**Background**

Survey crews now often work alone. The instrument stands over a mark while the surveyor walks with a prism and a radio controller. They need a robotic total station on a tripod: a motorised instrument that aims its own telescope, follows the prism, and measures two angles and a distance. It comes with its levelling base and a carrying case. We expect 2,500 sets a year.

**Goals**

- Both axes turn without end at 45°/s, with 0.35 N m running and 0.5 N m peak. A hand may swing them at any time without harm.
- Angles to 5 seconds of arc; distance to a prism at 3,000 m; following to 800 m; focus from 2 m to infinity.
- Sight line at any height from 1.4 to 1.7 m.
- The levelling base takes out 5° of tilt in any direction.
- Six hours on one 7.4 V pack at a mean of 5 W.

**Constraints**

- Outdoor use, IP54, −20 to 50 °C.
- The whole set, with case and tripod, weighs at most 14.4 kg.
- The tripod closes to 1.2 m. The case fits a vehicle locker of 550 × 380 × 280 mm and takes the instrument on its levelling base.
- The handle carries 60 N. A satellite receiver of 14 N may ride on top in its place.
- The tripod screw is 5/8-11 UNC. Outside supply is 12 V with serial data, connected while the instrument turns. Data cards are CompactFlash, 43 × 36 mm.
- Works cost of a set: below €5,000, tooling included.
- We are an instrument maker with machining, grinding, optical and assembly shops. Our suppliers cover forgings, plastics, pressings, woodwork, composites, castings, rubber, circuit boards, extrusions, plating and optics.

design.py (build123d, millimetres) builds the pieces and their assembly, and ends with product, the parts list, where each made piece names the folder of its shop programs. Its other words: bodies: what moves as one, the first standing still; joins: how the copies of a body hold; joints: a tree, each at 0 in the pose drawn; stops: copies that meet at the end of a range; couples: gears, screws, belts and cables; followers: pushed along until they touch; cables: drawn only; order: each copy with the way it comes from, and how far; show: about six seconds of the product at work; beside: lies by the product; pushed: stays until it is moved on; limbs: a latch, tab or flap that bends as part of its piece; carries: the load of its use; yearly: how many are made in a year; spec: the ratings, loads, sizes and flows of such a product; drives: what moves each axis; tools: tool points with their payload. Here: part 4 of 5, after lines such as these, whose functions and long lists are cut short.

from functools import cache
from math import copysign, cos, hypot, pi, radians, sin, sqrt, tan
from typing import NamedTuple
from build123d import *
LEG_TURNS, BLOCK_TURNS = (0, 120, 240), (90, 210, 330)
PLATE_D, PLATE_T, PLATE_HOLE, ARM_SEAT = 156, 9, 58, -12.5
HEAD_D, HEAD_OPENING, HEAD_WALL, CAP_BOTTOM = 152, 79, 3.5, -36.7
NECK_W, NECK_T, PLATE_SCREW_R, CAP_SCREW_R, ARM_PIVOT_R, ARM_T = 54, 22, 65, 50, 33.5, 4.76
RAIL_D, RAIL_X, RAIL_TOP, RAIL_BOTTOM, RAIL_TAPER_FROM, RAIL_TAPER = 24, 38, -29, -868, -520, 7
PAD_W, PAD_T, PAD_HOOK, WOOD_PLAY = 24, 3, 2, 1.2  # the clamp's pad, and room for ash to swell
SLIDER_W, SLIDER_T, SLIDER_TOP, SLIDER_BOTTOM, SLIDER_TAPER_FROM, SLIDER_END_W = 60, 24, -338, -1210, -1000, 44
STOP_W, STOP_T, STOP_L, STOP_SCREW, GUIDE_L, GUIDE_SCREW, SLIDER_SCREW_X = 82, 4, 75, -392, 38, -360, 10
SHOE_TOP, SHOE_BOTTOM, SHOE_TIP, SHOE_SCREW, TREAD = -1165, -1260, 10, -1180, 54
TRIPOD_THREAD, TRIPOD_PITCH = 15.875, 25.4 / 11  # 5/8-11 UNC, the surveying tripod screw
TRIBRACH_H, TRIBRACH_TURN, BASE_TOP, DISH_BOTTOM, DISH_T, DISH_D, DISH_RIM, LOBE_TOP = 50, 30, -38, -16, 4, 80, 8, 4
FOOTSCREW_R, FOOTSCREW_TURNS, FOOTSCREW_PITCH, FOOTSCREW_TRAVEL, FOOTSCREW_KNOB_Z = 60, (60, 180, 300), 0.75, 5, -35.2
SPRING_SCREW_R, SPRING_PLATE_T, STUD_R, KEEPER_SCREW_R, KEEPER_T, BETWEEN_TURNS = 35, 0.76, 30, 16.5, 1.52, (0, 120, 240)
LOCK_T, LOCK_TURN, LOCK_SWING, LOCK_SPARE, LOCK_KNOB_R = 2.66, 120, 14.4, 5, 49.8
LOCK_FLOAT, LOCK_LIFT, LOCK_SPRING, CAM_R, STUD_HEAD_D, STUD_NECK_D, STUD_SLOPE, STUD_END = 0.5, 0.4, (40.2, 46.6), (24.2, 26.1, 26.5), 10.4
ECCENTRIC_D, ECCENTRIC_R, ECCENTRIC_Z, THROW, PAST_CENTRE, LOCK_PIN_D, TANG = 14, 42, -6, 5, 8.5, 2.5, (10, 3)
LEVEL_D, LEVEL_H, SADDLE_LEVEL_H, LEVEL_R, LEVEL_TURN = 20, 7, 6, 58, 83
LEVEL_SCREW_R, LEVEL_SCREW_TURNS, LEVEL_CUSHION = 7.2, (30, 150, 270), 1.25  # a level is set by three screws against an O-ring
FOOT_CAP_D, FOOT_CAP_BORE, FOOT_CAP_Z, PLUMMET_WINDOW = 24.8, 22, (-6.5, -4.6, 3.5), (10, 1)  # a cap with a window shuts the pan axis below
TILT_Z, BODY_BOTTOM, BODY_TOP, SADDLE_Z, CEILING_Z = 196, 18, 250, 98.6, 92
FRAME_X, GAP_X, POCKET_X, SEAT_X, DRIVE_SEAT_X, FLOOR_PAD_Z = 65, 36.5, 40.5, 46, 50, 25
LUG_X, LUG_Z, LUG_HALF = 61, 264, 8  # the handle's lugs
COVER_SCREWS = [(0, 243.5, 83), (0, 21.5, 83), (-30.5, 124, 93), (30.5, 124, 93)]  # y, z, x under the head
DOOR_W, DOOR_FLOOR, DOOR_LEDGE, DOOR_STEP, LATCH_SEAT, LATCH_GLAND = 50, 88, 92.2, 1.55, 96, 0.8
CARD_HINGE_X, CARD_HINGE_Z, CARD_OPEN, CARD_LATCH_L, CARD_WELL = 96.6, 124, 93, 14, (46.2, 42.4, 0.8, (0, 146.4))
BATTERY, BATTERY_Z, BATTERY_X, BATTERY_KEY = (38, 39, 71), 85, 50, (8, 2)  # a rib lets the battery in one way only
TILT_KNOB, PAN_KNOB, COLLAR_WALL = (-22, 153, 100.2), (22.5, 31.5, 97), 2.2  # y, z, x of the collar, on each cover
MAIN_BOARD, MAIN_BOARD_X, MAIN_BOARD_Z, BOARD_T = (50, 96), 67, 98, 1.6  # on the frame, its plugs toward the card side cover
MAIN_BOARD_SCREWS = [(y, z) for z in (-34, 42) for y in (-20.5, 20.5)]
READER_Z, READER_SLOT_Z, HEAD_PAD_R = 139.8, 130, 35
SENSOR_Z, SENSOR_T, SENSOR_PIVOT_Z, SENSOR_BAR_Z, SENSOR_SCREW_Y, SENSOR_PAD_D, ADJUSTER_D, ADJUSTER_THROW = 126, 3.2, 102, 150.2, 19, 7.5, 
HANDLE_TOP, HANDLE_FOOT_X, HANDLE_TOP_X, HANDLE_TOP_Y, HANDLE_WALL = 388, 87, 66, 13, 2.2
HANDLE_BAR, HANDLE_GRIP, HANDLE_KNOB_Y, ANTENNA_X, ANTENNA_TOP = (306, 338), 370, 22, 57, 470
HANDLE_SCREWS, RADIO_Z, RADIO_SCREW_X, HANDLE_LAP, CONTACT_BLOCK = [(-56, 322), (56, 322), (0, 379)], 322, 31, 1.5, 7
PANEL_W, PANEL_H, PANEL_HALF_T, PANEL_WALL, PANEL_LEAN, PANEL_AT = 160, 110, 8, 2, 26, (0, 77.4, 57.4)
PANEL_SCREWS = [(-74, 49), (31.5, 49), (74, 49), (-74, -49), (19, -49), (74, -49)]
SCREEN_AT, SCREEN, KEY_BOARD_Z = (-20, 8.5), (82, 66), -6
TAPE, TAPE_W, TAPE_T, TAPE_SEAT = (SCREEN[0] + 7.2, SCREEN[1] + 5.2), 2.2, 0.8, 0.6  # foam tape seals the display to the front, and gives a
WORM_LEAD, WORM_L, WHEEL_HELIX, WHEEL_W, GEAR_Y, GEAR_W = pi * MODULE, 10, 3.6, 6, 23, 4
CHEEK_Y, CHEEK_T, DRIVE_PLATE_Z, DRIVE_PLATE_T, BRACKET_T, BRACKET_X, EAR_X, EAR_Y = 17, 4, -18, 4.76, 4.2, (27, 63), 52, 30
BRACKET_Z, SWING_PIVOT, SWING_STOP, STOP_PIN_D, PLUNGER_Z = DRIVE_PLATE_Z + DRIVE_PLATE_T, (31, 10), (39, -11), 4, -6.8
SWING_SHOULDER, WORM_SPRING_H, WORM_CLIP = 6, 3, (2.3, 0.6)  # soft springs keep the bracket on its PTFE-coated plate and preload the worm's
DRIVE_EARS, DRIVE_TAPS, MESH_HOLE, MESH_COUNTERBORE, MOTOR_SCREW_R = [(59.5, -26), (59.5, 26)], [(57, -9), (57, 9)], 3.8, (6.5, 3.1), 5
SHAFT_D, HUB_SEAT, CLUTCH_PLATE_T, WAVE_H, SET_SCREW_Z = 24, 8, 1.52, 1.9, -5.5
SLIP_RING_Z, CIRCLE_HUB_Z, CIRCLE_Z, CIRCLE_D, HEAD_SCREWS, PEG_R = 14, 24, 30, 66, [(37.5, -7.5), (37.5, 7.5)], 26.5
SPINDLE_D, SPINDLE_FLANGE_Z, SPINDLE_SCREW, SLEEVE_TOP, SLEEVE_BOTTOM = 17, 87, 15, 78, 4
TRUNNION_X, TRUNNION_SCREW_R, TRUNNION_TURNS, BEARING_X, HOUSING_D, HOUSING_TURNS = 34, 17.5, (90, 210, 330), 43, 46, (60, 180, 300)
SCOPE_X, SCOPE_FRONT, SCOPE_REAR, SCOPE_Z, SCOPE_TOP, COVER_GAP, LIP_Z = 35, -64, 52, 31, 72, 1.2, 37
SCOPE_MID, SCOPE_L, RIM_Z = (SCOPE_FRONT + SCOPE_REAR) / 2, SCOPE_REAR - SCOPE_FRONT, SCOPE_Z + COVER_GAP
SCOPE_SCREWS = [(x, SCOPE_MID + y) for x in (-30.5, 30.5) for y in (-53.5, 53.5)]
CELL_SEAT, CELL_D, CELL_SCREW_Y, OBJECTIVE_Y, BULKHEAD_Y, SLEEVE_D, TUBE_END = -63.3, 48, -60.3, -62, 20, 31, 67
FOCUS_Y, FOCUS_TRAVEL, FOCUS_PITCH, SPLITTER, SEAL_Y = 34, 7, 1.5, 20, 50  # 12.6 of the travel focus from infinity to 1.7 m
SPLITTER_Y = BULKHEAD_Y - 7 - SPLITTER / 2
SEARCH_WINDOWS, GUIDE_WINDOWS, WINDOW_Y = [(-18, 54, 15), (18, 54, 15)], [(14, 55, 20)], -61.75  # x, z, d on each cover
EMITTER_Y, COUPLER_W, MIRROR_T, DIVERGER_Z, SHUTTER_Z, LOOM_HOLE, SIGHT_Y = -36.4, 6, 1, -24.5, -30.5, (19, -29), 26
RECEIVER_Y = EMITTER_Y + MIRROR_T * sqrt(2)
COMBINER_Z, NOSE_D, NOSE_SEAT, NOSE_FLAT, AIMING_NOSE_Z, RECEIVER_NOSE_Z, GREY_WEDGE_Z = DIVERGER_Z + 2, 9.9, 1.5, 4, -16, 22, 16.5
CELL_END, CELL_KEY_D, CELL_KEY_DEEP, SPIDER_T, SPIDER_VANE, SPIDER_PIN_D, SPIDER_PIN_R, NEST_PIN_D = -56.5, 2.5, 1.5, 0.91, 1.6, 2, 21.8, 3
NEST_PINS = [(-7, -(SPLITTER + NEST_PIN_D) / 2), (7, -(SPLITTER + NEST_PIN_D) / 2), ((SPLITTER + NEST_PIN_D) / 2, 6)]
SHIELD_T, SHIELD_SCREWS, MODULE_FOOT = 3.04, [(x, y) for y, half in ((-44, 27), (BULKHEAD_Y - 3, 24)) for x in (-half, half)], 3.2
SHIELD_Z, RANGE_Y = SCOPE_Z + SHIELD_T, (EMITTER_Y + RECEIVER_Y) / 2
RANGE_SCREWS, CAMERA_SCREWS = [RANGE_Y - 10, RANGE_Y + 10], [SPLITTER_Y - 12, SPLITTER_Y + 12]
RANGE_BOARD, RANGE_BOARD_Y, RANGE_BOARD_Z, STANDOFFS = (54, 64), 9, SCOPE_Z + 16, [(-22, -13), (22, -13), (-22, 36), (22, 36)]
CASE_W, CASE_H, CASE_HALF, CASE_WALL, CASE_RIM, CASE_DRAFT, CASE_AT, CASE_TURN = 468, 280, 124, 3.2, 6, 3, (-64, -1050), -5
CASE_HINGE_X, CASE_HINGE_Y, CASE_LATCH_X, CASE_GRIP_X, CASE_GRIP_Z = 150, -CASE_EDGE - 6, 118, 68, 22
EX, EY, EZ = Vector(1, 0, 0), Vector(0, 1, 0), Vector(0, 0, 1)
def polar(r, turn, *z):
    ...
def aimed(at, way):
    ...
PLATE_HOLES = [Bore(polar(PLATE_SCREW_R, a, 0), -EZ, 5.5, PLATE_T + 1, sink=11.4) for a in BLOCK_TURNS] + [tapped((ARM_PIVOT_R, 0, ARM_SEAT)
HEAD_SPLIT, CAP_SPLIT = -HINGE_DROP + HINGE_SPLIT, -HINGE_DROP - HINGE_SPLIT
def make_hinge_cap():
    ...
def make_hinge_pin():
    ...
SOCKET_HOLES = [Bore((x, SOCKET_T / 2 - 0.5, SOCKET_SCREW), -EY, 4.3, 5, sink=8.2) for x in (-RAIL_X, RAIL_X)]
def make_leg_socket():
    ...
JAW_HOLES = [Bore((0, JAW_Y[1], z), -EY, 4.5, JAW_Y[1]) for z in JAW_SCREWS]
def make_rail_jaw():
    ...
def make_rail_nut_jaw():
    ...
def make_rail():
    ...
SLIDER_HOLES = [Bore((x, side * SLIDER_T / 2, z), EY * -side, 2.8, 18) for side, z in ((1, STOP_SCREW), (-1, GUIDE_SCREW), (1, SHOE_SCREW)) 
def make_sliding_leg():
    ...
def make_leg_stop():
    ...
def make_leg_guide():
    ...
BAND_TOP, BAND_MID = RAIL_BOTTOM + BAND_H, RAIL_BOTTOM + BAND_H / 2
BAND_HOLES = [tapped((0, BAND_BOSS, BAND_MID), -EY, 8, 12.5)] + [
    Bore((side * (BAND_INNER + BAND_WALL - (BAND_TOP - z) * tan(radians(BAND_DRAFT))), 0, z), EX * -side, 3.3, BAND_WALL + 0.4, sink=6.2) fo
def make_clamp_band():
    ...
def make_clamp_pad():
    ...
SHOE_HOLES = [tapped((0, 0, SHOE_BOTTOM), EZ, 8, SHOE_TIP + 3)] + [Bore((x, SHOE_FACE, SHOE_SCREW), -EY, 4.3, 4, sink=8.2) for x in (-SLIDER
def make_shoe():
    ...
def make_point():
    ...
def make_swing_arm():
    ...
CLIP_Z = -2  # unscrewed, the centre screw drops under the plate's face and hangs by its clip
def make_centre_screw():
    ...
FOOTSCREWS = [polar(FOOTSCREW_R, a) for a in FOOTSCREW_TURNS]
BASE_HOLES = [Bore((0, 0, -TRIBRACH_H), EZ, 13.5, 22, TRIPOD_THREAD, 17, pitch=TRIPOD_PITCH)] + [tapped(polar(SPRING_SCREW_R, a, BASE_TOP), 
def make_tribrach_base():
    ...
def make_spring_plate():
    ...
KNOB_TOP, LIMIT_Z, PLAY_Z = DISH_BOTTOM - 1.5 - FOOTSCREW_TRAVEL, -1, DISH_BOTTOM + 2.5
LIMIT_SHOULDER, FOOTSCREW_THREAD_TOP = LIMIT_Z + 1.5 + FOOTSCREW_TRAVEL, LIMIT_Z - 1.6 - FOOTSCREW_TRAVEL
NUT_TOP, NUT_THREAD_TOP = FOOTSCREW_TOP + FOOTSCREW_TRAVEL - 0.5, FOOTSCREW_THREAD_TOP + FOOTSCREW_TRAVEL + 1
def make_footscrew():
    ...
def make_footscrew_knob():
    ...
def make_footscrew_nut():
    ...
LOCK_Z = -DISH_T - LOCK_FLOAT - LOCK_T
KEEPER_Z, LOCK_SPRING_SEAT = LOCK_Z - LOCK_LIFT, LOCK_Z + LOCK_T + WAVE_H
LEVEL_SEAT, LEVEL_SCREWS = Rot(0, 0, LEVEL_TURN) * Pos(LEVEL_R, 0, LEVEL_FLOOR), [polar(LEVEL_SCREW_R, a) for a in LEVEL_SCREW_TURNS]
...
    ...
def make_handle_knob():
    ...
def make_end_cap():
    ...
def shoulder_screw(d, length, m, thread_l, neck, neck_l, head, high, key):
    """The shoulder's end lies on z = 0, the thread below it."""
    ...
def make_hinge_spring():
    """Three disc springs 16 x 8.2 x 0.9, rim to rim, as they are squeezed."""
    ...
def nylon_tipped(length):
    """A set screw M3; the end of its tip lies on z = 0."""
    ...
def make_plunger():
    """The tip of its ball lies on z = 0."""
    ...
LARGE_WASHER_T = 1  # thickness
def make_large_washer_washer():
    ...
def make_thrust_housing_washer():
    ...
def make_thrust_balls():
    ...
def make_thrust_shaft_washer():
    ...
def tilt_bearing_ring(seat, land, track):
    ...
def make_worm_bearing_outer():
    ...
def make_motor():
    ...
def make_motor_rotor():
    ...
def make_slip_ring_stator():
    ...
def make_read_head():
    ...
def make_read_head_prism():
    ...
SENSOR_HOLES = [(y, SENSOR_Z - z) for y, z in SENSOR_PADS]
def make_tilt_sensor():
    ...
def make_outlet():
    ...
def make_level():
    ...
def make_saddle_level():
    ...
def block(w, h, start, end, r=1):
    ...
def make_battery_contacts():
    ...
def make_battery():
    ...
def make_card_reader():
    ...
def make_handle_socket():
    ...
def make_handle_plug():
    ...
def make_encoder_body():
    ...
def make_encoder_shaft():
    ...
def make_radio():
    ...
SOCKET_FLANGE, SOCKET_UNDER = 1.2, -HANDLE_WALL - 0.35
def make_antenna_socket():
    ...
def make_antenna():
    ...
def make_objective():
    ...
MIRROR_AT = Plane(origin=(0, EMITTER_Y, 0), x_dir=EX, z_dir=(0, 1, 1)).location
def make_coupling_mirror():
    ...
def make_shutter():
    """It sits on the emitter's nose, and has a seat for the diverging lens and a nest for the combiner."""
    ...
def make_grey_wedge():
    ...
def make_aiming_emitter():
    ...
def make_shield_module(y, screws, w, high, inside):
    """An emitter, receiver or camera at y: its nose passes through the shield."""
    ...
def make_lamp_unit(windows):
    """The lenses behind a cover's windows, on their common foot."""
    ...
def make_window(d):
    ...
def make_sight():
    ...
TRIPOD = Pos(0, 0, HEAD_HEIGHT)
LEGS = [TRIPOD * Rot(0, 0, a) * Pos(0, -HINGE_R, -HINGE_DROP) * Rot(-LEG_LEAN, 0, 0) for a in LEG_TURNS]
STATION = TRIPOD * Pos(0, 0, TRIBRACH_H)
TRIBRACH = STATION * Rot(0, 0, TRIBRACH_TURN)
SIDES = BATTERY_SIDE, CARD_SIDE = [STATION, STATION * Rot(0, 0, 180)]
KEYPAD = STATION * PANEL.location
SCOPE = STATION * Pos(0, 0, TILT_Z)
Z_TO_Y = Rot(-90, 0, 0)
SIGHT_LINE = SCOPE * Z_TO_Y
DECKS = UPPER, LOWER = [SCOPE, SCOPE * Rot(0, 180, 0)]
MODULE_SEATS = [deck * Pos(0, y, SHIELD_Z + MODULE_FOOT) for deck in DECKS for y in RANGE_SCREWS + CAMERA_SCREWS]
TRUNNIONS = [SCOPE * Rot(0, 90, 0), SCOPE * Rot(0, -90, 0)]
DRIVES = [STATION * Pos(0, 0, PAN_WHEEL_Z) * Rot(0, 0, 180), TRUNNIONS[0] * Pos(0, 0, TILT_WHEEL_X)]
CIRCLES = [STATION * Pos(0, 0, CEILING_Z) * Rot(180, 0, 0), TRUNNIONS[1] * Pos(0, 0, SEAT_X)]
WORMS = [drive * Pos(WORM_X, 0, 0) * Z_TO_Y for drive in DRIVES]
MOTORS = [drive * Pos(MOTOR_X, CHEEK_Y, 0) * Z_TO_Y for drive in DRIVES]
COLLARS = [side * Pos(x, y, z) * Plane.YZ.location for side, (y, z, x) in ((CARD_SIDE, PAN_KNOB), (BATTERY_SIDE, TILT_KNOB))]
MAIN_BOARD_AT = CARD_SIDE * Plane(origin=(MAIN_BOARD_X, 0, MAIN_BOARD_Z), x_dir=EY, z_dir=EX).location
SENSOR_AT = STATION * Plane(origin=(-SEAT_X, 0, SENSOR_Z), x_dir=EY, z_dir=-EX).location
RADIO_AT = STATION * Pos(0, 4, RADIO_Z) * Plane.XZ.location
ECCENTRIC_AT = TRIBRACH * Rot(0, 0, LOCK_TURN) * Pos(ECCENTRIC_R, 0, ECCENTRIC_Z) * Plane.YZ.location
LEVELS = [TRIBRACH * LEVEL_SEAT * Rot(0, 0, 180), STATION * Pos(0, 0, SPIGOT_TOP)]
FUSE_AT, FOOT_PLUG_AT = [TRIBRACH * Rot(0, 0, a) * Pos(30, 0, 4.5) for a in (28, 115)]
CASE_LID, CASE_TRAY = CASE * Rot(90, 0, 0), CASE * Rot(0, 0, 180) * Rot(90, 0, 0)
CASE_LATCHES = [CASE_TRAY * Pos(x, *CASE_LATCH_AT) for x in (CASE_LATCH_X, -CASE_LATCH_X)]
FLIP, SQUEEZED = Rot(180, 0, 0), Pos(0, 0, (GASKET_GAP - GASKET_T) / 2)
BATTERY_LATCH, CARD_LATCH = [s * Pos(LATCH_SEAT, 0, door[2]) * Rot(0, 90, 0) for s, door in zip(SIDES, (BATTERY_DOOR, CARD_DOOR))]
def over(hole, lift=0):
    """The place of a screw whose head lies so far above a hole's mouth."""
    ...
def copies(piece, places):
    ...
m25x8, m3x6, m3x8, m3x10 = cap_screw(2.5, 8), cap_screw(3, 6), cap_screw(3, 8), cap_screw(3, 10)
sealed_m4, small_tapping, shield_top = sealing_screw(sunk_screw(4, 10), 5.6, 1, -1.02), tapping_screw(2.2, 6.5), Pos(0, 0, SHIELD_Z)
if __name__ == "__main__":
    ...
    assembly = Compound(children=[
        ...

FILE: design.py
        *copies(sunk_screw(5, 20), [TRIPOD * over(h, -0.1) for h in PLATE_HOLES[:3]]),  # Plate screw
        *copies(make_hinge_cap(), [TRIPOD * Rot(0, 0, a) for a in LEG_TURNS]),  # Hinge cap
        *copies(make_hinge_spring(), [TRIPOD * aimed(polar(CAP_SCREW_R, a, CAP_BOTTOM), -EZ) for a in BLOCK_TURNS]),  # Hinge spring
        *copies(shoulder_screw(8, 16, 6, 11, 4.58, 2.6, 13, 5.5, 4), [TRIPOD * aimed(polar(CAP_SCREW_R, a, HEAD_SPLIT), -EZ) for a in BLOCK_TURNS]),  # Hinge screw
        TRIPOD * Pos(0, 0, ARM_SEAT - ARM_T) * make_swing_arm(),  # Swing arm-1
        TRIPOD * over(PLATE_HOLES[3]) * shoulder_screw(5, 6, 4, 8, 3, 2, 9, 4, 2.5),  # Arm screw-1
        TRIPOD * make_centre_screw(),  # Centre screw-1
        TRIPOD * Pos(0, 0, CLIP_Z) * e_clip(12, 1.3, 23, 10.4),  # Centre screw clip-1
        *copies(make_leg_socket(), LEGS),  # Leg socket
        *copies(make_hinge_pin(), [leg * Rot(0, 90, 0) for leg in LEGS]),  # Hinge pin
        *copies(make_rail(), [leg * Rot(0, 0, a) * Pos(RAIL_X, 0, 0) for leg in LEGS for a in (180, 0)]),  # Rail
        *copies(sunk_screw(4, 25, wood=True), [leg * over(h, -0.1) for leg in LEGS for h in SOCKET_HOLES]),  # Rail screw
        *copies(make_rail_jaw(), LEGS),  # Rail jaw
        *copies(make_rail_nut_jaw(), [leg * Rot(0, 0, 180) for leg in LEGS]),  # Rail nut jaw
        *copies(cap_screw(4, 20), [leg * over(h) for leg in LEGS for h in JAW_HOLES]),  # Jaw screw
        *copies(make_clamp_band(), LEGS),  # Clamp band
        *copies(sunk_screw(3, 16, wood=True), [leg * over(h, -0.1) for leg in LEGS for h in BAND_HOLES[1:]]),  # Band screw
        *copies(make_clamp_pad(), [leg * Pos(0, 0, BAND_MID) for leg in LEGS]),  # Clamp pad
        *copies(make_wing_screw(), [leg * Pos(0, SLIDER_T / 2 + PAD_T + 16, BAND_MID) * Z_TO_Y for leg in LEGS]),  # Wing screw
        *copies(make_sliding_leg(), LEGS),  # Sliding leg
        *copies(make_leg_stop(), LEGS),  # Leg stop
        *copies(make_leg_guide(), [leg * Rot(0, 0, 180) for leg in LEGS]),  # Leg guide
        *copies(sunk_screw(4, 20, wood=True), [leg * over(h, STOP_T - 0.1) for leg in LEGS for h in SLIDER_HOLES[:4]]),  # Stop screw
        *copies(make_shoe(), LEGS),  # Shoe
        *copies(sunk_screw(4, 20, wood=True), [leg * over(h, -0.1) for leg in LEGS for h in SHOE_HOLES[1:]]),  # Shoe screw
        *copies(make_point(), [leg * Pos(0, 0, SHOE_BOTTOM) for leg in LEGS]),  # Point

        TRIBRACH * make_tribrach_base(),  # Tribrach base-1
        TRIBRACH * Pos(0, 0, BASE_TOP) * make_spring_plate(),  # Spring plate-1
        *copies(m3x6, [TRIBRACH * over(h, SPRING_PLATE_T) for h in BASE_HOLES[1:]]),  # Spring plate screw
        *copies(make_footscrew(), [TRIBRACH * Pos(*at) for at in FOOTSCREWS]),  # Footscrew
        *copies(make_footscrew_knob(), [TRIBRACH * Pos(*at) for at in FOOTSCREWS]),  # Footscrew knob
        *copies(make_footscrew_nut(), [TRIBRACH * Rot(0, 0, a) * Pos(FOOTSCREW_R, 0, 0) for a in FOOTSCREW_TURNS]),  # Footscrew nut
        *copies(make_end_cap(), [TRIBRACH * Pos(*at, LOBE_TOP) for at in FOOTSCREWS]),  # Footscrew cap
        TRIBRACH * make_tribrach_dish(),  # Tribrach dish-1
        *copies(o_ring(17, 1.5), [seat * Pos(0, 0, LEVEL_CUSHION / 2) for seat in LEVELS]),  # Level cushion
        LEVELS[0] * Pos(0, 0, LEVEL_CUSHION) * make_level(),  # Circular level-1
        LEVELS[1] * Pos(0, 0, LEVEL_CUSHION) * make_saddle_level(),  # Saddle level-1
        *copies(cap_screw(2, 8), [TRIBRACH * over(h) for h in LEVEL_HOLES]),  # Level screw
        *copies(sealing_screw(cap_screw(2, 8), 2.9, 0.7, 0.32), [LEVELS[1] * Pos(*at, LEVEL_CUSHION + SADDLE_LEVEL_H - 2) for at in LEVEL_SCREWS]),  # Saddle level screw
        TRIBRACH * Pos(0, 0, LOCK_Z) * make_lock_ring(),  # Lock ring-1
        ECCENTRIC_AT * make_lock_eccentric(),  # Lock eccentric-1
        ECCENTRIC_AT * Pos(*LOCK_PIN_AT, -7) * rod(LOCK_PIN_D, 0, 10),  # Lock pin-1
        ECCENTRIC_AT * Pos(0, 0, LOCK_KNOB_R - ECCENTRIC_R) * make_lock_knob(),  # Lock knob-1
        TRIBRACH * over(ECCENTRIC_HOLES[1], DISH_BOTTOM - ECCENTRIC_Z + ECCENTRIC_GROOVE[0] / 2) * nylon_tipped(5),  # Lock screw-1
        TRIBRACH * Pos(0, 0, LOCK_Z + LOCK_T) * wave_spring(*LOCK_SPRING, 1, waves=4),  # Lock spring-1
        TRIBRACH * Pos(0, 0, KEEPER_Z - KEEPER_T) * make_lock_keeper(),  # Lock keeper-1
        *copies(m3x8, [TRIBRACH * over(h, KEEPER_T) for h in DISH_HOLES[6:9]]),  # Keeper screw
        *copies(rod(3, -8, 0), [TRIBRACH * over(h, -1.3) for h in LIMIT_HOLES]),  # Limit screw
        *copies(nylon_tipped(8), [TRIBRACH * over(h, -8) for h in PLAY_HOLES]),  # Play screw

        TRIBRACH * make_foot(),  # Foot-1
        *copies(make_stud(), [TRIBRACH * Pos(*polar(STUD_R, a)) for a in FOOTSCREW_TURNS]),  # Stud
        TRIBRACH * over(FOOT_HOLES[3]) * make_outlet(),  # Supply socket-1
        FUSE_AT * block(4, 9, 0, 5),  # Supply fuse-1
        FOOT_PLUG_AT * block(7, 13, 0, 5),  # Foot connector-1
        TRIBRACH * make_foot_cap(),  # Foot cap-1
        TRIBRACH * Pos(0, 0, FOOT_CAP_Z[1]) * rod(PLUMMET_WINDOW[0], -PLUMMET_WINDOW[1], 0),  # Plummet window-1
        *copies(sealed_m4, [TRIBRACH * over(h, -0.1) for h in FOOT_HOLES[4:]]),  # Foot screw
        TRIBRACH * make_pan_sleeve(),  # Pan sleeve-1
        STATION * make_pan_spindle(),  # Pan spindle-1
        STATION * Pos(0, 0, JOURNALS[0][0]) * FLIP * make_spindle_nut(),  # Spindle nut-1
        *copies(sealed_m4, [STATION * Pos(*at, SADDLE_Z - 0.42) for at in SPINDLE_SCREWS]),  # Spindle screw
        STATION * Pos(0, 0, SLEEVE_TOP) * make_thrust_housing_washer(),  # Thrust bearing housing washer-1
        STATION * Pos(0, 0, SLEEVE_TOP) * make_thrust_balls(),  # Thrust bearing balls-1
        STATION * Pos(0, 0, SLEEVE_TOP) * make_thrust_shaft_washer(),  # Thrust bearing shaft washer-1
        STATION * rod(PLUMMET_D - 0.02, -4, PLUMMET_TOP),  # Laser plummet-1

        *copies(make_clutch_hub(), DRIVES),  # Clutch hub
        *copies(make_worm_wheel(), DRIVES),  # Worm wheel
        *copies(make_clutch_plate(), [d * Pos(0, 0, WHEEL_W / 2) for d in DRIVES]),  # Clutch plate
        *copies(wave_spring(30.4, 39.6, 0.6), [d * Pos(0, 0, CLUTCH_NUT_Z - WAVE_H) for d in DRIVES]),  # Clutch spring
        *copies(make_clutch_nut(), [d * Pos(0, 0, CLUTCH_NUT_Z) for d in DRIVES]),  # Clutch nut
        *copies(rod(2.5, -5, 0), [d * Pos(0, 0, CLUTCH_NUT_Z) * over(CLUTCH_NUT_HOLES[0], -1.03) for d in DRIVES]),  # Clutch nut screw
        *copies(rod(3, -8, 0), [d * aimed((SHAFT_D / 2 + 7.99, 0, SET_SCREW_Z), EX) for d in DRIVES]),  # Clutch set screw
        *copies(make_drive_plate(), [d * Pos(0, 0, DRIVE_PLATE_Z) for d in DRIVES]),  # Drive plate
        *copies(make_drive_bracket(), DRIVES),  # Drive bracket
        *copies(shoulder_screw(3.98, SWING_SHOULDER, 3, 7, 2.2, 1.5, 7, 3, 2), [d * Pos(*SWING_PIVOT, BRACKET_Z) for d in DRIVES]),  # Swing pivot
        *copies(ring(4.2, 6.8, BRACKET_T, SWING_SHOULDER), [d * Pos(*SWING_PIVOT, BRACKET_Z) for d in DRIVES]),  # Swing spring
        *copies(rod(STOP_PIN_D, 0, 14), [d * Pos(*SWING_STOP, DRIVE_PLATE_Z) for d in DRIVES]),  # Swing stop
        *copies(make_plunger(), [d * aimed((SWING_STOP[0], SWING_STOP[1] - STOP_PIN_D / 2, PLUNGER_Z), -EY) for d in DRIVES]),  # Mesh plunger
        *copies(m3x8, [STATION * aimed((-x, y, BODY_BOTTOM + MESH_COUNTERBORE[1]), -EZ) for x, y in DRIVE_TAPS]),  # Pan drive screw
        *copies(m3x10, [DRIVES[1] * Pos(*at, BRACKET_Z) for at in DRIVE_EARS]),  # Tilt drive screw
        *copies(make_worm(), WORMS),  # Worm
        *copies(ring(3, 5.2, 0, 4.3), [w * end * Pos(0, 0, WORM_BEARING_Y) for w in WORMS for end in (Location(), FLIP)]),  # Worm bearing inner ring
        *copies(make_worm_bearing_outer(), [w * end * Pos(0, 0, WORM_BEARING_Y) for w in WORMS for end in (Location(), FLIP)]),  # Worm bearing outer ring
        *copies(ring(3.3, 5, 0, WORM_SPRING_H), [w * FLIP * Pos(0, 0, WORM_SPRING_Y) for w in WORMS]),  # Worm spring
        *copies(e_clip(*WORM_CLIP, 6, 1.94), [w * FLIP * Pos(0, 0, WORM_CLIP_Y) for w in WORMS]),  # Worm clip
        *copies(make_spur_gear(), [w * Pos(0, 0, GEAR_Y) for w in WORMS]),  # Spur gear
        *copies(make_pinion(), [m * Pos(0, 0, GEAR_Y - CHEEK_Y) for m in MOTORS]),  # Pinion
        *copies(rod(2, -2.5, 0), [m * aimed((MOTOR_FLAT + 2.49, 0, GEAR_Y - CHEEK_Y + PINION_HOLES[0].at[2]), EX) for m in MOTORS]),  # Pinion set screw
        *copies(make_motor(), MOTORS),  # Motor
        *copies(make_motor_rotor(), MOTORS),  # Motor rotor
        *copies(cap_screw(1.6, 6), [m * Pos(0, y, CHEEK_T) for m in MOTORS for y in (-MOTOR_SCREW_R, MOTOR_SCREW_R)]),  # Motor screw

        *copies(make_circle_hub(), CIRCLES),  # Circle hub
        *copies(ring(30.1, CIRCLE_D, CIRCLE_Z, CIRCLE_Z + 2), CIRCLES),  # Encoder circle
        *copies(make_read_head(), [c * Rot(0, 0, a) for c in CIRCLES for a in (0, 180)]),  # Encoder read head
        *copies(make_read_head_prism(), [c * Rot(0, 0, a) for c in CIRCLES for a in (0, 180)]),  # Read head prism
        *copies(m25x8, [c * Rot(0, 0, a) * Pos(*at, 3) for c in CIRCLES for a in (0, 180) for at in HEAD_SCREWS]),  # Read head screw
        *copies(ring(SHAFT_D + 0.02, 32, 0, 10), [c * Pos(0, 0, SLIP_RING_Z) for c in CIRCLES]),  # Slip ring rotor
        *copies(make_slip_ring_stator(), [c * Pos(0, 0, SLIP_RING_Z) for c in CIRCLES]),  # Slip ring stator
        *copies(rod(3, 0, 16), [c * Pos(0, PEG_R, 0) for c in CIRCLES]),  # Slip ring peg

        *copies(make_trunnion(), TRUNNIONS),  # Trunnion
        *copies(m3x8, [t * over(h, -3) * FLIP for t in TRUNNIONS for h in TRUNNION_HOLES]),  # Trunnion screw
        *copies(make_bearing_housing(), TRUNNIONS),  # Bearing housing
        *copies(m3x8, [t * over(h, -3) * FLIP for t in TRUNNIONS for h in HOUSING_HOLES[:3]]),  # Housing screw
        *copies(tilt_bearing_ring(25, 30.5, 33.5), [t * Pos(0, 0, BEARING_X) for t in TRUNNIONS]),  # Tilt bearing inner ring
        *copies(tilt_bearing_ring(37, 30.6, 33.6), [t * Pos(0, 0, BEARING_X) for t in TRUNNIONS]),  # Tilt bearing outer ring
        TRUNNIONS[0] * Pos(0, 0, BEARING_X + 7) * wave_spring(31, 36.6, 0.4),  # Bearing spring-1
        TRUNNIONS[1] * Pos(0, 0, BEARING_X + 7) * make_bearing_spacer(),  # Bearing spacer-1

        STATION * make_alidade_frame(),  # Alidade frame-1
        SENSOR_AT * make_tilt_sensor(),  # Tilt sensor-1
        *copies(m3x8, [SENSOR_AT * Pos(*at, SENSOR_T) for at in SENSOR_HOLES[:2]]),  # Sensor screw
        SENSOR_AT * Pos(*SENSOR_HOLES[2], SENSOR_T) * ring(4.3, 9, 0, 0.5),  # Sensor washer-1
        SENSOR_AT * Pos(*SENSOR_HOLES[2]) * shoulder_screw(3.98, 4, 3, 5, 2.2, 1, 7, 3, 2),  # Sensor pivot-1
        SENSOR_AT * Pos(0, SENSOR_Z - SENSOR_BAR_Z) * make_adjuster(),  # Sensor adjuster-1
        *copies(make_cover_gasket(), [s * Pos(FRAME_X, 0, 0) * Plane.YZ.location * SQUEEZED for s in SIDES]),  # Cover gasket
        BATTERY_SIDE * make_battery_cover(),  # Battery side cover-1
        CARD_SIDE * make_card_cover(),  # Card side cover-1
        *copies(cap_screw(3, 25), [s * aimed((x, y, z), EX) for s in SIDES for y, z, x in COVER_SCREWS[:2]]),  # Cover screw
        *copies(cap_screw(3, 35), [s * aimed((x, y, z), EX) for s in SIDES for y, z, x in COVER_SCREWS[2:]]),  # Long cover screw
        BATTERY_SIDE * make_battery_door(),  # Battery door-1
        CARD_SIDE * make_card_door(),  # Card door-1
        *copies(rod(2, -8, 0), [CARD_SIDE * over(h, -0.2) for h in CARD_COVER_HOLES]),  # Card door pivot
        CARD_SIDE * Pos(DOOR_LEDGE, *CARD_WELL[3]) * Plane.YZ.location * make_card_door_gasket(),  # Card door gasket-1
        BATTERY_SIDE * Pos(DOOR_FLOOR + 1.5, 0, 0) * Plane.YZ.location * make_door_seal(),  # Battery door seal-1
        *copies(ring(4, 5, -4, 0), [BATTERY_LATCH * Pos(0, 0, DOOR_LEDGE - LATCH_SEAT), CARD_LATCH]),  # Latch insert
        BATTERY_LATCH * make_latch(),  # Battery latch-1
        BATTERY_LATCH * Pos(0, 0, -LATCH_GLAND / 2) * o_ring(4, 1),  # Latch seal-1
        BATTERY_LATCH * Pos(0, 0, DOOR_LEDGE - LATCH_SEAT + 0.1) * ring(3.92, 7, 0, 0.8),  # Latch retainer-1
        CARD_LATCH * make_turn_latch(),  # Card latch-1
        BATTERY_SIDE * Pos(BATTERY_X, 0, BATTERY_Z) * Plane.YZ.location * make_battery(),  # Battery-1
        BATTERY_SIDE * Pos(BATTERY_X, 0, CONTACT_Z) * Plane.YZ.location * make_battery_contacts(),  # Battery contacts-1
        CARD_SIDE * Pos(CARD_HINGE_X, 0, READER_Z) * Plane.YZ.location * make_card_reader(),  # Card reader-1
        MAIN_BOARD_AT * make_main_board(),  # Main board-1
        *copies(m25x8, [MAIN_BOARD_AT * Pos(*at, BOARD_T) for at in MAIN_BOARD_SCREWS]),  # Main board screw
        *copies(make_encoder_body(), [c * Pos(0, 0, -COLLAR_WALL) for c in COLLARS]),  # Knob encoder body
        *copies(make_encoder_shaft(), [c * Pos(0, 0, -COLLAR_WALL) for c in COLLARS]),  # Knob encoder shaft
        *copies(nut(7, 10, 2), COLLARS),  # Knob encoder nut
        *copies(make_drive_knob(), [c * Pos(0, 0, 0.6) for c in COLLARS]),  # Drive knob
        *copies(make_wedge_gasket(), [s * BLANK.location * SQUEEZED for s in SIDES]),  # Wedge gasket
        STATION * BLANK.location * make_blank_cover(),  # Blank cover-1
        *copies(m3x10, [STATION * aimed(on_wedge(-1, *at) + BLANK.z_dir * 2.6, BLANK.z_dir) for at in WEDGE_SCREWS]),  # Blank cover screw

        KEYPAD * make_panel_back(),  # Panel back-1
        *copies(m3x10, [KEYPAD * Pos(p.X, p.Y, p.Z + PANEL_MOUNT_T) for p in PANEL_MOUNTS]),  # Panel mount screw
        *copies(ring(2.5, 3.5, -4, 0), [KEYPAD * Pos(*at, KEY_BOARD_Z - BOARD_T) for at in PANEL_SCREWS]),  # Panel insert
        KEYPAD * Pos(0, 0, KEY_BOARD_Z - BOARD_T) * make_key_board(),  # Key board-1
        KEYPAD * Pos(*SCREEN_AT) * block(SCREEN[0] + 8, SCREEN[1] + 6, KEY_BOARD_Z, -PANEL_WALL),  # Display-1
        KEYPAD * Pos(*SCREEN_AT, (TAPE_SEAT - TAPE_T) / 2 - PANEL_WALL) * make_display_tape(),  # Display tape-1
        KEYPAD * Pos(0, 0, PANEL_SEAM) * SQUEEZED * make_panel_gasket(),  # Panel gasket-1
        KEYPAD * make_key_mat(),  # Key mat-1
        KEYPAD * make_panel_front(),  # Panel front-1
        *copies(cap_screw(2.5, 10), [KEYPAD * Pos(*at, PANEL_SEAT) for at in PANEL_SCREWS]),  # Panel screw

        STATION * Pos(*HANDLE_WIRE, BODY_TOP) * make_handle_socket(),  # Handle socket-1
        STATION * Pos(*HANDLE_WIRE, BODY_TOP) * make_handle_plug(),  # Handle plug-1
        SIDES[0] * make_handle_rear(),  # Handle rear-1
        SIDES[1] * make_handle_front(),  # Handle front-1
        *copies(tapping_screw(2.9, 9.5), [STATION * aimed((x, 2.5, z), EY) for x, z in HANDLE_SCREWS]),  # Handle screw
        *copies(make_handle_knob(), [s * aimed((x, HANDLE_KNOB_Y, LUG_Z), EY) for s in SIDES for x in (-LUG_X, LUG_X)]),  # Handle knob
        RADIO_AT * make_radio(),  # Radio modem-1
        *copies(small_tapping, [RADIO_AT * Pos(x, 0, 1.6) for x in (-RADIO_SCREW_X, RADIO_SCREW_X)]),  # Radio screw
        STATION * Pos(ANTENNA_X, 0, HANDLE_TOP) * make_antenna_socket(),  # Antenna socket-1
        STATION * Pos(ANTENNA_X, 0, HANDLE_TOP) * make_antenna(),  # Antenna-1

        SCOPE * make_telescope_body(),  # Telescope body-1
        SIGHT_LINE * make_objective_cell(),  # Objective cell-1
        SIGHT_LINE * make_objective(),  # Objective lens-1
        SIGHT_LINE * make_lens_ring(),  # Lens ring-1

        LOWER * Pos(0, CELL_SCREW_Y, CELL_D / 2 + 5.985) * rod(3, -6, 0),  # Cell set screw-1
        UPPER * Pos(0, CELL_SCREW_Y, CELL_D / 2 - CELL_KEY_DEEP + 0.2) * rod(CELL_KEY_D, 0, 8),  # Cell key-1
        *copies(rod(SPIDER_PIN_D, 0, 5), [SIGHT_LINE * Pos(*at, CELL_END - 3.5) for at in SPIDER_PINS]),  # Spider pin
        SIGHT_LINE * Pos(0, 0, CELL_END) * make_mirror_spider(),  # Mirror spider-1
        *copies(rod(NEST_PIN_D, 0, 16), [SCOPE * aimed((x, BULKHEAD_Y - 0.5, z), -EY) for x, z in NEST_PINS]),  # Splitter pin
        SCOPE * make_coupling_mirror(),  # Coupling mirror-1
        SIGHT_LINE * block(SPLITTER, SPLITTER, SPLITTER_Y - SPLITTER / 2, SPLITTER_Y + SPLITTER / 2, 0),  # Splitter prism-1
        SCOPE * MIRROR_AT * block(9, 13, 0, MIRROR_T, 2),  # Receiver mirror-1
        SIGHT_LINE * make_focus_tube(),  # Focus tube-1
        SIGHT_LINE * make_focus_slide(),  # Focus slide-1
        SIGHT_LINE * rod(13, FOCUS_Y - 7, FOCUS_Y - 4),  # Focus lens-1
        SIGHT_LINE * make_focus_nut(),  # Focus nut-1
        SIGHT_LINE * aimed((6, 0, FOCUS_Y), EX) * rod(FOCUS_PIN_D, 0, 6),  # Focus pin-1
        SIGHT_LINE * make_focus_sleeve(),  # Focus sleeve-1
        SIGHT_LINE * Pos(0, 0, SEAL_Y) * o_ring(28, 1.5),  # Focus seal-1
        SIGHT_LINE * make_focus_ring(),  # Focus ring-1
        SIGHT_LINE * rod(TUBE_BORE - 0.06, 50, 66),  # Erecting prism-1
        SIGHT_LINE * rod(RETICLE_D, RETICLE_Y - 2, RETICLE_Y),  # Reticle-1
        SIGHT_LINE * make_reticle_cell(),  # Reticle cell-1
        *copies(rod(2, -3, 0), [SIGHT_LINE * over(h, 3 + (RETICLE_CELL_D - EYEPIECE_D + 0.28) / 2) for h in BARREL_HOLES]),  # Reticle screw
        SIGHT_LINE * make_eyepiece_barrel(),  # Eyepiece barrel-1
        SIGHT_LINE * Pos(0, 0, DIOPTRE_SEAL_Y) * o_ring(21.5, 1.5),  # Dioptre seal-1
        SIGHT_LINE * make_eyepiece_cell(),  # Eyepiece cell-1
        SIGHT_LINE * rod(12, EYEPIECE_FRONT, 79),  # Eyepiece lens-1
        SIGHT_LINE * make_dioptre_ring(),  # Dioptre ring-1
        *copies(make_shield(), [d * Pos(0, 0, SCOPE_Z) for d in DECKS]),  # Shield
        *copies(m25x8, [d * Pos(*at, SHIELD_Z) for d in DECKS for at in SHIELD_SCREWS]),  # Shield screw
        UPPER * shield_top * make_shield_module(RECEIVER_Y, RANGE_SCREWS, 13, 11, SHIELD_Z - RECEIVER_NOSE_Z),  # Distance receiver-1
        UPPER * Pos(0, RECEIVER_Y) * make_grey_wedge(),  # Grey wedge-1
        UPPER * shield_top * make_shield_module(SPLITTER_Y, CAMERA_SCREWS, 18, 11, 11),  # Aiming camera-1
        LOWER * shield_top * make_shield_module(EMITTER_Y, RANGE_SCREWS, 13, 9, SHIELD_Z + SHUTTER_Z + NOSE_SEAT),  # Laser emitter-1
        LOWER * shield_top * make_aiming_emitter(),  # Aiming emitter-1
        *copies(ring(2.2, 5, 0, 0.3), MODULE_SEATS),  # Module washer
        *copies(cap_screw(2, 6), [seat * Pos(0, 0, 0.3) for seat in MODULE_SEATS]),  # Module screw
        SCOPE * Pos(0, EMITTER_Y) * make_shutter(),  # Reference shutter-1
        SCOPE * Pos(0, EMITTER_Y) * rod(COUPLER_W, DIVERGER_Z, COMBINER_Z),  # Diverging lens-1
        SCOPE * Pos(0, EMITTER_Y) * block(COUPLER_W, COUPLER_W, COMBINER_Z, COMBINER_Z + COUPLER_W, 0),  # Beam combiner-1
        UPPER * make_lamp_unit(SEARCH_WINDOWS),  # Search unit-1
        LOWER * make_lamp_unit(GUIDE_WINDOWS),  # Guide light-1
        *copies(ring(3, 4.2, 0, 16), [UPPER * Pos(*at, SCOPE_Z) for at in STANDOFFS]),  # Standoff
        UPPER * Pos(0, RANGE_BOARD_Y, RANGE_BOARD_Z) * make_range_board(),  # Distance board-1
        *copies(m3x6, [UPPER * Pos(*at, RANGE_BOARD_Z + BOARD_T) for at in STANDOFFS]),  # Distance board screw
        *copies(make_telescope_gasket(), [d * Pos(0, SCOPE_MID, (SCOPE_Z + RIM_Z - SCOPE_GASKET_T) / 2) for d in DECKS]),  # Telescope gasket
        UPPER * make_search_cover(),  # Upper telescope cover-1
        LOWER * make_guide_cover(),  # Lower telescope cover-1
        *copies(m25x8, [d * Pos(*at, SCOPE_SCREW_SEAT) for d in DECKS for at in SCOPE_SCREWS]),  # Telescope cover screw
        *copies(make_window(SEARCH_WINDOWS[0][2]), [UPPER * Pos(x, WINDOW_Y, z) * Z_TO_Y for x, z, _ in SEARCH_WINDOWS]),  # Search window
        *copies(make_window(GUIDE_WINDOWS[0][2]), [LOWER * Pos(x, WINDOW_Y, z) * Z_TO_Y for x, z, _ in GUIDE_WINDOWS]),  # Guide window
        LOWER * Pos(0, SIGHT_Y, SCOPE_TOP) * make_sight(),  # Coarse sight-1
        LOWER * Pos(0, SIGHT_Y, SCOPE_TOP - 2) * FLIP * cap_screw(2.5, 5),  # Sight screw-1

        CASE_TRAY * make_case_tray(),  # Case tray-1
        CASE_TRAY * Pos(0, 0, -1.5) * frame_gasket(CASE_W + 4.4, CASE_H + 4.4, 50.2, 4.4, 3),  # Case seal-1
        CASE_LID * make_case_lid(),  # Case lid-1
        *copies(rod(4, 0, 2 * CASE_PIN_HALF), [CASE_LID * aimed((x - CASE_PIN_HALF, CASE_HINGE_Y, 0), EX) for x in (-CASE_HINGE_X, CASE_HINGE_X)]),  # Case hinge pin
        *copies(make_case_latch(), CASE_LATCHES),  # Case latch
        *copies(rod(3, -25, 25), [latch * Rot(0, 90, 0) for latch in CASE_LATCHES]),  # Case latch pin
        *copies(make_cradle(), [CASE_TRAY, CASE_LID * Rot(0, 0, 180)]),  # Cradle
        CASE_TRAY * CASE_GRIP.location * make_case_handle(),  # Case handle-1
        *copies(make_large_washer_washer(), [CASE_TRAY * over(h, -CASE_WALL) * FLIP for h in CASE_GRIP_HOLES]),  # Case handle washer
        *copies(cap_screw(4, 16), [CASE_TRAY * over(h, -CASE_WALL - LARGE_WASHER_T) * FLIP for h in CASE_GRIP_HOLES]),  # Case handle screw
    ])


# The product

GREEN, PALE, RED, YELLOW, BLACK = "#b2c9b2", "#e4e4e0", "#d8281c", "#e8c414", "#1c1c1e"
DIE_CAST, BAR, BRASS, STAINLESS, SHELL = "aluminium A380", "aluminium 6061-T6", "brass C360", "stainless steel 303", "ASA"
DOWN, UP = -EZ, EZ


def thread(male, d, pitch, start, end):
    """start and end: points, or heights on the piece's own axis."""
    start, end = ((0, 0, p) if isinstance(p, (int, float)) else p for p in (start, end))
    return {"male": male, "d": d, "pitch": pitch, "from": list(start), "to": list(end)}


THREADS = {
    "Centre screw": [thread(True, TRIPOD_THREAD, TRIPOD_PITCH, 10, CLIP_Z + 1.35)],
    "Tribrach base": [thread(False, TRIPOD_THREAD, TRIPOD_PITCH, -TRIBRACH_H, BASE_TOP)],
    "Point": [thread(True, 8, 1.25, 13, 2.5)],
    "Shoe": [thread(False, 8, 1.25, SHOE_BOTTOM, SHOE_BOTTOM + SHOE_TIP)],
    "Footscrew": [thread(True, 8, FOOTSCREW_PITCH, FOOTSCREW_THREAD_TOP, KNOB_TOP)],
    "Footscrew nut": [thread(False, 8, FOOTSCREW_PITCH, DISH_BOTTOM - 1.5, NUT_THREAD_TOP)],
    "Stud": [thread(True, 6, 1, 10, 2)],
    "Foot": [thread(False, 6, 1, polar(STUD_R, a, 0), polar(STUD_R, a, 11)) for a in FOOTSCREW_TURNS],
    "Pan spindle": [thread(True, 14, 1, -4, JOURNALS[0][0] - 1.6)],
    "Spindle nut": [thread(False, 14, 1, 7, 0)],
    "Clutch hub": [thread(True, 30, 1, 12, 6.2)],
    "Clutch nut": [thread(False, 30, 1, 5, 0)],
    "Objective cell": [thread(False, 44, 0.75, -78, LENS_FRONT + 0.8)],
    "Lens ring": [thread(True, 44, 0.75, LENS_FRONT - 4, LENS_FRONT)],
    "Telescope body": [thread(False, 20, 1, (0, BULKHEAD_Y, 0), (0, BULKHEAD_Y - 6.4, 0))],
    "Focus tube": [thread(True, 20, 1, BULKHEAD_Y - 7, BULKHEAD_Y - 1.6), thread(True, 20, 1, TUBE_END, TUBE_THREAD)],
    "Focus nut": [thread(True, 26, FOCUS_PITCH, FOCUS_Y - 4, FOCUS_Y + 4)],
    "Focus sleeve": [thread(False, 26, FOCUS_PITCH, BULKHEAD_Y, SLEEVE_BORE_END - 3)],
    "Eyepiece barrel": [thread(False, 20, 1, SLEEVE_END, TUBE_END - 1.6), thread(False, 16, DIOPTRE_PITCH, BARREL_END, CHAMBER_END)],
    "Eyepiece cell": [thread(True, 16, DIOPTRE_PITCH, EYEPIECE_FRONT, EYEPIECE_HEAD - 1.1)],
}
MADE = {
    (DIE_CAST, RED + " paint"): "Tripod head, Hinge cap, Leg socket, Clamp band, Shoe",
    (DIE_CAST, GREEN + " paint"): "Tribrach base, Tribrach dish, Foot, Alidade frame, Telescope body",
    (BAR, "aluminium"): "Head plate, Clamp pad, Rail jaw, Rail nut jaw, Drive bracket, Circle hub, Bearing housing",
    (BAR, "black anodised"): "Foot cap, Objective cell, Lens ring, Focus tube, Eyepiece barrel, Eyepiece cell",
    ("aluminium 5052-H32", "aluminium"): "Shield",
    ("aluminium 5052-H32", "dark grey paint"): "Drive plate",
    ("aluminium 5052-H32", "black anodised"): "Mirror spider",
    (BRASS, "brass"): "Hinge pin, Centre screw, Footscrew nut, Lock eccentric, Spindle nut, Spur gear, Pinion, Focus slide, Focus sleeve, Reticle cell",
    ("phosphor bronze", "bronze"): "Worm wheel",
    (STAINLESS, "stainless steel"): "Footscrew, Stud, Trunnion, Worm, Focus nut",
    ("free-cutting steel 11SMnPb30", "zinc steel"): "Clutch hub, Clutch nut",
    ("case-hardening steel 16MnCr5", "zinc steel"): "Point",
    ("structural steel S355", "zinc steel"): "Swing arm",
    ("case-hardening steel 16MnCr5", "ground steel"): "Pan sleeve, Pan spindle",
    ("stainless steel 304", "stainless steel"): "Lock ring, Lock keeper, Clutch plate, Bearing spacer",
    ("spring steel", "blackened steel"): "Spring plate",
    ("ash", YELLOW + " paint"): "Rail, Sliding leg",
    (SHELL, PALE + " plastic"): "Battery side cover, Card side cover, Battery door, Card door, Handle rear, Handle front",
    (SHELL, GREEN + " plastic"): "Blank cover, Panel front, Panel back, Upper telescope cover, Lower telescope cover",
    (SHELL, BLACK + " plastic"): "Footscrew knob, Lock knob, Drive knob, Focus ring, Dioptre ring",
    ("PA6-GF30", "#701810 plastic"): "Leg stop, Leg guide",
    ("PA6", BLACK + " plastic"): "Case latch",
    ("PP", RED + " plastic"): "Case tray, Case lid",
    ("silicone", "#5a6068 rubber"): "Key mat",
    ("foam", "black rubber"): "Cover gasket, Wedge gasket, Panel gasket, Display tape, Card door gasket, Telescope gasket",
    ("foam", "#38383c plastic"): "Cradle",
    ("FR4", "green"): "Main board, Key board, Distance board",
}
STANDARD = {
    "ISO10642 M5x20": "Plate screw", "ISO4762 M4x20": "Jaw screw",
    "ISO4762 M2x8": "Level screw", "ISO4762 M2x6": "Module screw", "ISO7089 M2": "Module washer", "ISO4762 M4x16": "Case handle screw", "ISO4762 M3x6": "Spring plate screw, Distance board screw",
    "ISO4762 M3x8": "Pan drive screw, Keeper screw, Trunnion screw, Housing screw, Sensor screw", "ISO4762 M3x10": "Tilt drive screw, Blank cover screw, Panel mount screw",
    "ISO4762 M3x25": "Cover screw", "ISO4762 M3x35": "Long cover screw", "ISO4762 M2.5x5": "Sight screw", "ISO4762 M2.5x10": "Panel screw",
    "ISO4762 M2.5x8": "Read head screw, Main board screw, Telescope cover screw, Shield screw", "ISO4762 M1.6x6": "Motor screw",
    "ISO4026 M3x8": "Clutch set screw, Limit screw", "ISO4026 M3x6": "Cell set screw", "ISO4026 M2.5x5": "Clutch nut screw", "ISO4026 M2x2.5": "Pinion set screw",
    "ISO4026 M2x8": "Card door pivot", "ISO4026 M2x3": "Reticle screw", "ORING 4x1": "Latch seal",
    "DIN6799 2.3": "Worm clip", "DIN137 M4": "Sensor washer", "ISO2338 4x14": "Swing stop", "ISO2338 2.5x8": "Cell key", "ISO2338 2x5": "Spider pin",
    "WOOD 4x25": "Rail screw", "WOOD 4x20": "Stop screw, Shoe screw", "WOOD 3x16": "Band screw",
    "TAPPING 2.2x6.5": "Radio screw", "TAPPING 2.9x9.5": "Handle screw", "DIN6799 12": "Centre screw clip",
    "ISO2338 3x16": "Slip ring peg, Splitter pin", "ISO2338 2.5x6": "Focus pin", "ISO2338 2.5x10": "Lock pin", "ORING 17x1.5": "Level cushion", "ORING 28x1.5": "Focus seal", "ORING 21.5x1.5": "Dioptre seal",
    "INSERT M4x4": "Latch insert", "INSERT M2.5x4": "Panel insert", "STANDOFF M3x16": "Standoff",
}


def unit(name, material, finish, grams, *threads, **more):
    return {"bought": name, "material": material, "finish": finish, "grams": grams, **({"threads": list(threads)} if threads else {}), **more}


MOTOR = "coreless DC motor 17 x 26, 6 V 2.5 W, 4 mN m, 8000 rpm, with encoder and suppression"
THRUST, WORM_BEARING = "thrust ball bearing 51103, 17 x 30 x 9", "flanged ball bearing F623, 3 x 10 x 4, extended inner ring"
TILT_BEARING = "thin-section ball bearing 25 x 37 x 7, series 61805, class P5, low-friction seals"
SLIP_RING, ENCODER = "through-bore slip ring 24 x 44 x 10, 6 gold ways, 2 A, with a flat tail or a round lead", "rotary encoder 11 mm, no detents, 20 pulses, sealed bush, serrated shaft 15 with a flat"
UNITS = {
    "Arm screw": unit("shoulder screw 5 x 6, M4, 12.9", "alloy steel 12.9", "blackened steel", 3.4, thread(True, 4, 0.7, -2, -8)),
    "Hinge screw": unit("shoulder screw 8 x 16, M6, ISO 7379, 12.9", "alloy steel 12.9", "blackened steel", 13, thread(True, 6, 1, -2.6, -11)),
    "Hinge spring": unit("stack of three disc springs DIN 2093 A, 16 x 8.2 x 0.9, stainless, free height 3.75, 970 N at 3", "stainless spring steel 301", "stainless steel", 3.2),
    "Swing pivot": unit("shoulder screw 4 x 6, M3, ground, stainless", "stainless steel", "stainless steel", 1.7, thread(True, 3, 0.5, -1.5, -7)),
    "Swing spring": unit("crest-to-crest wave spring 6.8 x 4.2, stainless, free height 3.3, 20 N at 1.8", "stainless spring steel 301", "stainless steel", 0.1, flexible=True),
    "Worm spring": unit("crest-to-crest wave spring 5 x 3.3, stainless, free height 5.5, 15 N at 3", "stainless spring steel 301", "stainless steel", 0.1),
    "Sensor pivot": unit("shoulder screw 4 x 4, M3, ground, stainless", "stainless steel", "stainless steel", 1.4, thread(True, 3, 0.5, -1, -5)),
    "Sensor adjuster": unit("eccentric adjusting pin 3 x 5.5, slotted head 5, throw 0.3", "stainless steel", "stainless steel", 1.1),
    **{name: unit("countersunk sealing screw M4 x 10, stainless, with a silicone O-ring under its head", "stainless steel", "stainless steel", 1.2, thread(True, 4, 0.7, -2.5, -10))
       for name in ("Foot screw", "Spindle screw")},
    "Saddle level screw": unit("socket cap sealing screw M2 x 8, stainless, with a silicone O-ring under its head", "stainless steel", "stainless steel", 0.3, thread(True, 2, 0.4, 0, -8)),
    "Mesh plunger": unit("ball plunger M4 x 9 with thread lock, stroke 0.8, 4 to 9 N, set at half its stroke", "stainless steel", "stainless steel", 0.6, thread(True, 4, 0.7, 0.4, 9.4)),
    "Play screw": unit("set screw with nylon tip M3 x 8, socket 1.5", "steel, 45H", "blackened steel", 0.28, thread(True, 3, 0.5, 0.75, 8)),
    "Lock screw": unit("set screw with nylon tip M3 x 5, socket 1.5", "steel, 45H", "blackened steel", 0.16, thread(True, 3, 0.5, 0.75, 5)),
    "Wing screw": unit("wing screw M8 x 16, DIN 316", "steel", "blackened steel", 25, thread(True, 8, 1.25, -16, 0)),
    "Footscrew cap": unit("push-on end cap 12 x 10, with gripping ribs", "LDPE", BLACK + " plastic", 0.6),
    "Circular level": unit("circular level 20 mm in a mount with three M2 holes, 6 minutes per 2 mm", "glass", "clear", 5, *[thread(False, 2, 0.4, (*at, 0), (*at, 4.5)) for at in LEVEL_SCREWS]),
    "Saddle level": unit("circular level 9 mm in a 20 mm mount for three screws, 6 minutes per 2 mm", "glass", "clear", 4),
    "Lock spring": unit("nested wave spring 46.6 x 40.2, two turns of 0.5, four waves, stainless, free height 3.1, 180 N at 1.9", "stainless spring steel 301", "stainless steel", 3.4, flexible=True),
    "Clutch spring": unit("wave spring washer 39.6 x 30.4 x 0.6, free height 3.05, 150 N at 1.9", "spring steel", "bright steel", 2.4, flexible=True),
    "Bearing spring": unit("wave spring washer 36.6 x 31 x 0.4, free height 3.3, 50 N at 1.9", "spring steel", "bright steel", 1, flexible=True),
    "Supply socket": unit("push-pull socket size 0, 5 pins, 12 V 3 A and RS232", "brass", "chrome", 7),
    "Supply fuse": unit("resettable PTC fuse, holds 1.85 A, 33 V, 40 A breaking, sleeved", "PA6", "yellow plastic", 0.5),
    "Foot connector": unit("keyed flat-cable socket with solder tags, 6 ways at 1.0, 1 A a way", "PA6", "white plastic", 0.8),
    "Thrust bearing housing washer": unit(THRUST, "bearing steel 100Cr6", "ground steel", 9.6),
    "Thrust bearing balls": unit(THRUST, "bearing steel 100Cr6 balls in a pressed steel cage", "bright steel", 6.5),
    "Thrust bearing shaft washer": unit(THRUST, "bearing steel 100Cr6", "ground steel", 9.9),
    "Laser plummet": unit("laser module 9 x 24, 635 nm 1 mW, 3.3 V, ground barrel, beam within 0.3 mrad of it", "brass", "brass", 7),
    "Plummet window": unit("plane window 10 x 1, coated", "glass", "clear", 0.2),
    "Worm bearing inner ring": unit(WORM_BEARING, "bearing steel 100Cr6", "ground steel", 0.5),
    "Worm bearing outer ring": unit(WORM_BEARING, "bearing steel 100Cr6", "ground steel", 1.3),
    "Tilt bearing inner ring": unit(TILT_BEARING, "bearing steel 100Cr6", "ground steel", 10),
    "Tilt bearing outer ring": unit(TILT_BEARING, "bearing steel 100Cr6", "ground steel", 12),
    "Motor": unit(MOTOR, "steel", "bright steel", 27, *[thread(False, 1.6, 0.35, (0, y, 0), (0, y, -3)) for y in (-MOTOR_SCREW_R, MOTOR_SCREW_R)]),
    "Motor rotor": unit(MOTOR, "steel", "bright steel", 1.6),
    "Encoder circle": unit("glass encoder circle 66 x 30 x 2, absolute line code in chrome", "glass", "clear", 14),
    "Encoder read head": unit("absolute encoder read head, LED and line sensor, 3.3 V", "PPS-GF40", BLACK + " plastic", 8),
    "Read head prism": unit("retroreflecting prism 14.5 x 6 x 4, both ends silvered", "glass", "clear", 0.6),
    "Slip ring rotor": unit(SLIP_RING, "brass", "brass", 14),
    "Slip ring stator": unit(SLIP_RING, "aluminium", BLACK + " plastic", 18),
    "Tilt sensor": unit("two-axis liquid tilt sensor, 4 minutes, 3.3 V", "aluminium", "aluminium", 40),
    "Battery latch": unit("fin-head thumb screw M4 x 8", "steel", BLACK + " plastic", 2, thread(True, 4, 0.7, -8, 0)),
    "Latch retainer": unit("push-on retaining washer for M4, 7 x 0.8", "PA6", "white plastic", 0.03),
    "Card latch": unit("T-head thumb screw M4 x 5 with a nylon locking patch", "steel", BLACK + " plastic", 1.2, thread(True, 4, 0.7, -5, 0)),
    "Battery door seal": unit("silicone cord ring, cord 2, 272 long", "silicone", "black rubber", 1),
    "Handle socket": unit("sealed contact pad 8 mm, 4 gold faces, 1 A", "PA6-GF30", BLACK + " plastic", 0.5),
    "Handle plug": unit("spring-pin contact block 7 x 7, 4 ways, 1 A, stroke 1.6, half pressed", "PA6-GF30", BLACK + " plastic", 0.7),
    "Handle knob": unit("thumb screw M4 x 20, head 12", "steel", BLACK + " plastic", 4, thread(True, 4, 0.7, -20, 0)),
    "Battery": unit("lithium-ion battery 7.4 V 4.4 Ah with protection and thermistor", "ABS", BLACK + " plastic", 200),
    "Battery contacts": unit("spring contact block, 3 ways, 5 A", "PA6-GF30", BLACK + " plastic", 1.5),
    "Card reader": unit("CompactFlash card socket with SPI bridge, 3.3 V", "PBT-GF30", BLACK + " plastic", 9),
    "Knob encoder body": unit(ENCODER, "zinc steel", "zinc steel", 4.5, thread(True, 7, 0.75, 0.5, 7)),
    "Knob encoder shaft": unit(ENCODER, "aluminium", "aluminium", 1.1),
    "Knob encoder nut": unit("panel nut M7 x 0.75", "steel", "zinc steel", 0.7, thread(False, 7, 0.75, 0, 2)),
    "Display": unit("touch display 4 inch, 320 x 240, SPI, 3.3 V 0.6 W", "glass", "#2c3440 plastic", 58),
    "Radio modem": unit("radio modem module 2.4 GHz, 3.3 V 0.5 W, with antenna socket", "FR4", "tin", 22),
    "Antenna": unit("screw-in whip antenna 2.4 GHz, 81 long, M5 stud", "TPU", PALE + " plastic", 10, thread(True, 5, 0.8, -4, SOCKET_FLANGE)),
    "Antenna socket": unit("sealed antenna base M5 with a flat body and coaxial lead", "brass", "chrome", 7, thread(False, 5, 0.8, SOCKET_FLANGE, -4.5)),
    "Objective lens": unit("achromatic objective 42 mm, f 114 mm, clear aperture 40, coated", "glass", "#141824 plastic", 38),
    "Coupling mirror": unit("prism bar 6 x 6 x 29, flat faces polished, 45 degree end silvered", "glass", "clear", 2.3),
    "Receiver mirror": unit("first-surface mirror 9 x 13 x 1", "glass", "clear", 0.3),
    "Diverging lens": unit("negative lens 6 mm, f -70 mm, coated", "glass", "clear", 0.15),
    "Beam combiner": unit("dichroic splitter cube 6 mm; it passes 658 nm and turns 785 nm", "glass", "clear", 0.5),
    "Grey wedge": unit("grey wedge on a galvanometer, density 0 to 4, aperture 5, 5 V 25 mA", "aluminium", BLACK + " plastic", 4),
    "Reference shutter": unit("beam shutter with solenoid, 5 V 100 mA, whose flag turns the beam into a 1 mm fibre", "aluminium", BLACK + " plastic", 3),
    "Splitter prism": unit("dichroic splitter cube 20 mm; its front face reflects 658 nm back, its diagonal 785 nm aside", "glass", "clear", 20),
    "Focus lens": unit("negative doublet lens 13 mm, f -69 mm", "glass", "clear", 1),
    "Erecting prism": unit("Schmidt-Pechan prism in a 15 mm cell", "glass", "clear", 7),
    "Reticle": unit("glass reticle 12 x 2, cross lines", "glass", "clear", 0.6),
    "Eyepiece lens": unit("eyepiece lens group 12 mm, f 7.1 mm", "glass", "clear", 2),
    "Distance receiver": unit("avalanche photodiode receiver module with filter, mixer, fibre port and a bias input for gains of 5 to 150, 5 V", "aluminium", "aluminium", 8),
    "Aiming camera": unit("CMOS camera module with relay lens and 785 nm filter, 3.3 V", "aluminium", BLACK + " plastic", 10),
    "Laser emitter": unit("laser module 658 nm, 5 mW or 0.1 mW by a power input, collimated, focus adjustable", "brass", "brass", 12),
    "Aiming emitter": unit("side-firing laser module 785 nm, 3 mW in pulses, cone of 5 degrees, 5 V 40 mA", "aluminium", BLACK + " plastic", 8),
    "Search unit": unit("fan laser and receiver module, 850 nm, 5 V", "aluminium", BLACK + " plastic", 26),
    "Guide light": unit("guide light module, red and yellow LED, 0.2 W", "aluminium", BLACK + " plastic", 15),
    "Search window": unit("window 15 mm in a press-in bezel", "glass", "#20242c plastic", 1.5),
    "Guide window": unit("window 20 mm in a press-in bezel", "glass", "#585c60 plastic", 2.5),
    "Coarse sight": unit("collimating sight 8 x 26", "PC", BLACK + " plastic", 3, thread(False, 2.5, 0.45, 0, 5)),
    "Case hinge pin": unit("knurled pin 4 x 36", "stainless steel", "stainless steel", 3.5),
    "Case latch pin": unit("knurled pin 3 x 50", "stainless steel", "stainless steel", 2.7),
    "Case seal": unit("EPDM foam cord 4.4 x 3, 1410 long", "foam", "black rubber", 3),
    "Case handle washer": unit("large or penny washer ISO7093 M4, 12 x 1, zinc steel", "mild steel", "zinc steel", 0.77),
    "Case handle": unit("bow handle 136 mm, M4", "PA6-GF30", BLACK + " plastic", 55, *[thread(False, 4, 0.7, (x, 0, 0), (x, 0, 14)) for x in (-CASE_GRIP_X, CASE_GRIP_X)]),
}
PIECES = {name: {"folder": name.lower().replace(" ", "_"), "material": material, "finish": finish, **({"threads": THREADS[name]} if name in THREADS else {})}
          for (material, finish), names in MADE.items() for name in names.split(", ")}
PIECES |= {name: {"bought": size} for size, names in STANDARD.items() for name in names.split(", ")} | UNITS
PIECES["Spring plate"]["flexible"] = True


def nth(k, *names):
    """The copies that belong to leg or axis k; (name, 2) if it has two of them."""
    pairs = [(n, 1) if isinstance(n, str) else n for n in names]
    return [f"{name}-{k * count + i + 1}" for name, count in pairs for i in range(count)]


def one(*names):
    return nth(0, *names)


def point(frame, at=(0, 0, 0)):
    return [round(v, 3) for v in (frame * Pos(*at)).position]


def way(frame, direction):
    return [round(v, 5) for v in (frame * Pos(direction)).position - frame.position]


def put(names, direction=None, travel=30, frame=Location(), **more):
    step = {"put": [names] if isinstance(names, str) else names, **more}
    return step | ({"from": way(frame, direction), "travel": travel} if direction is not None else {})


def group(name, *steps):
    return {"group": name, "steps": list(steps)}


def joint(name, kind, on, moves, frame, axis, at=(0, 0, 0), **more):
    return {"name": name, "type": kind, "on": on, "moves": moves, "at": point(frame, at), "axis": way(frame, axis), **more}


def lead(d, finish, body, frame, *points, start=None):
    """start: the body of the first point, if that is another."""
    return {"d": d, "finish": finish + " rubber",
            "through": [[start if start and not k else body, point(frame, at), way(frame, Vector(direction).normalized())] for k, (*at, direction) in enumerate(points)]}


AXES = ("pan", "tilt")
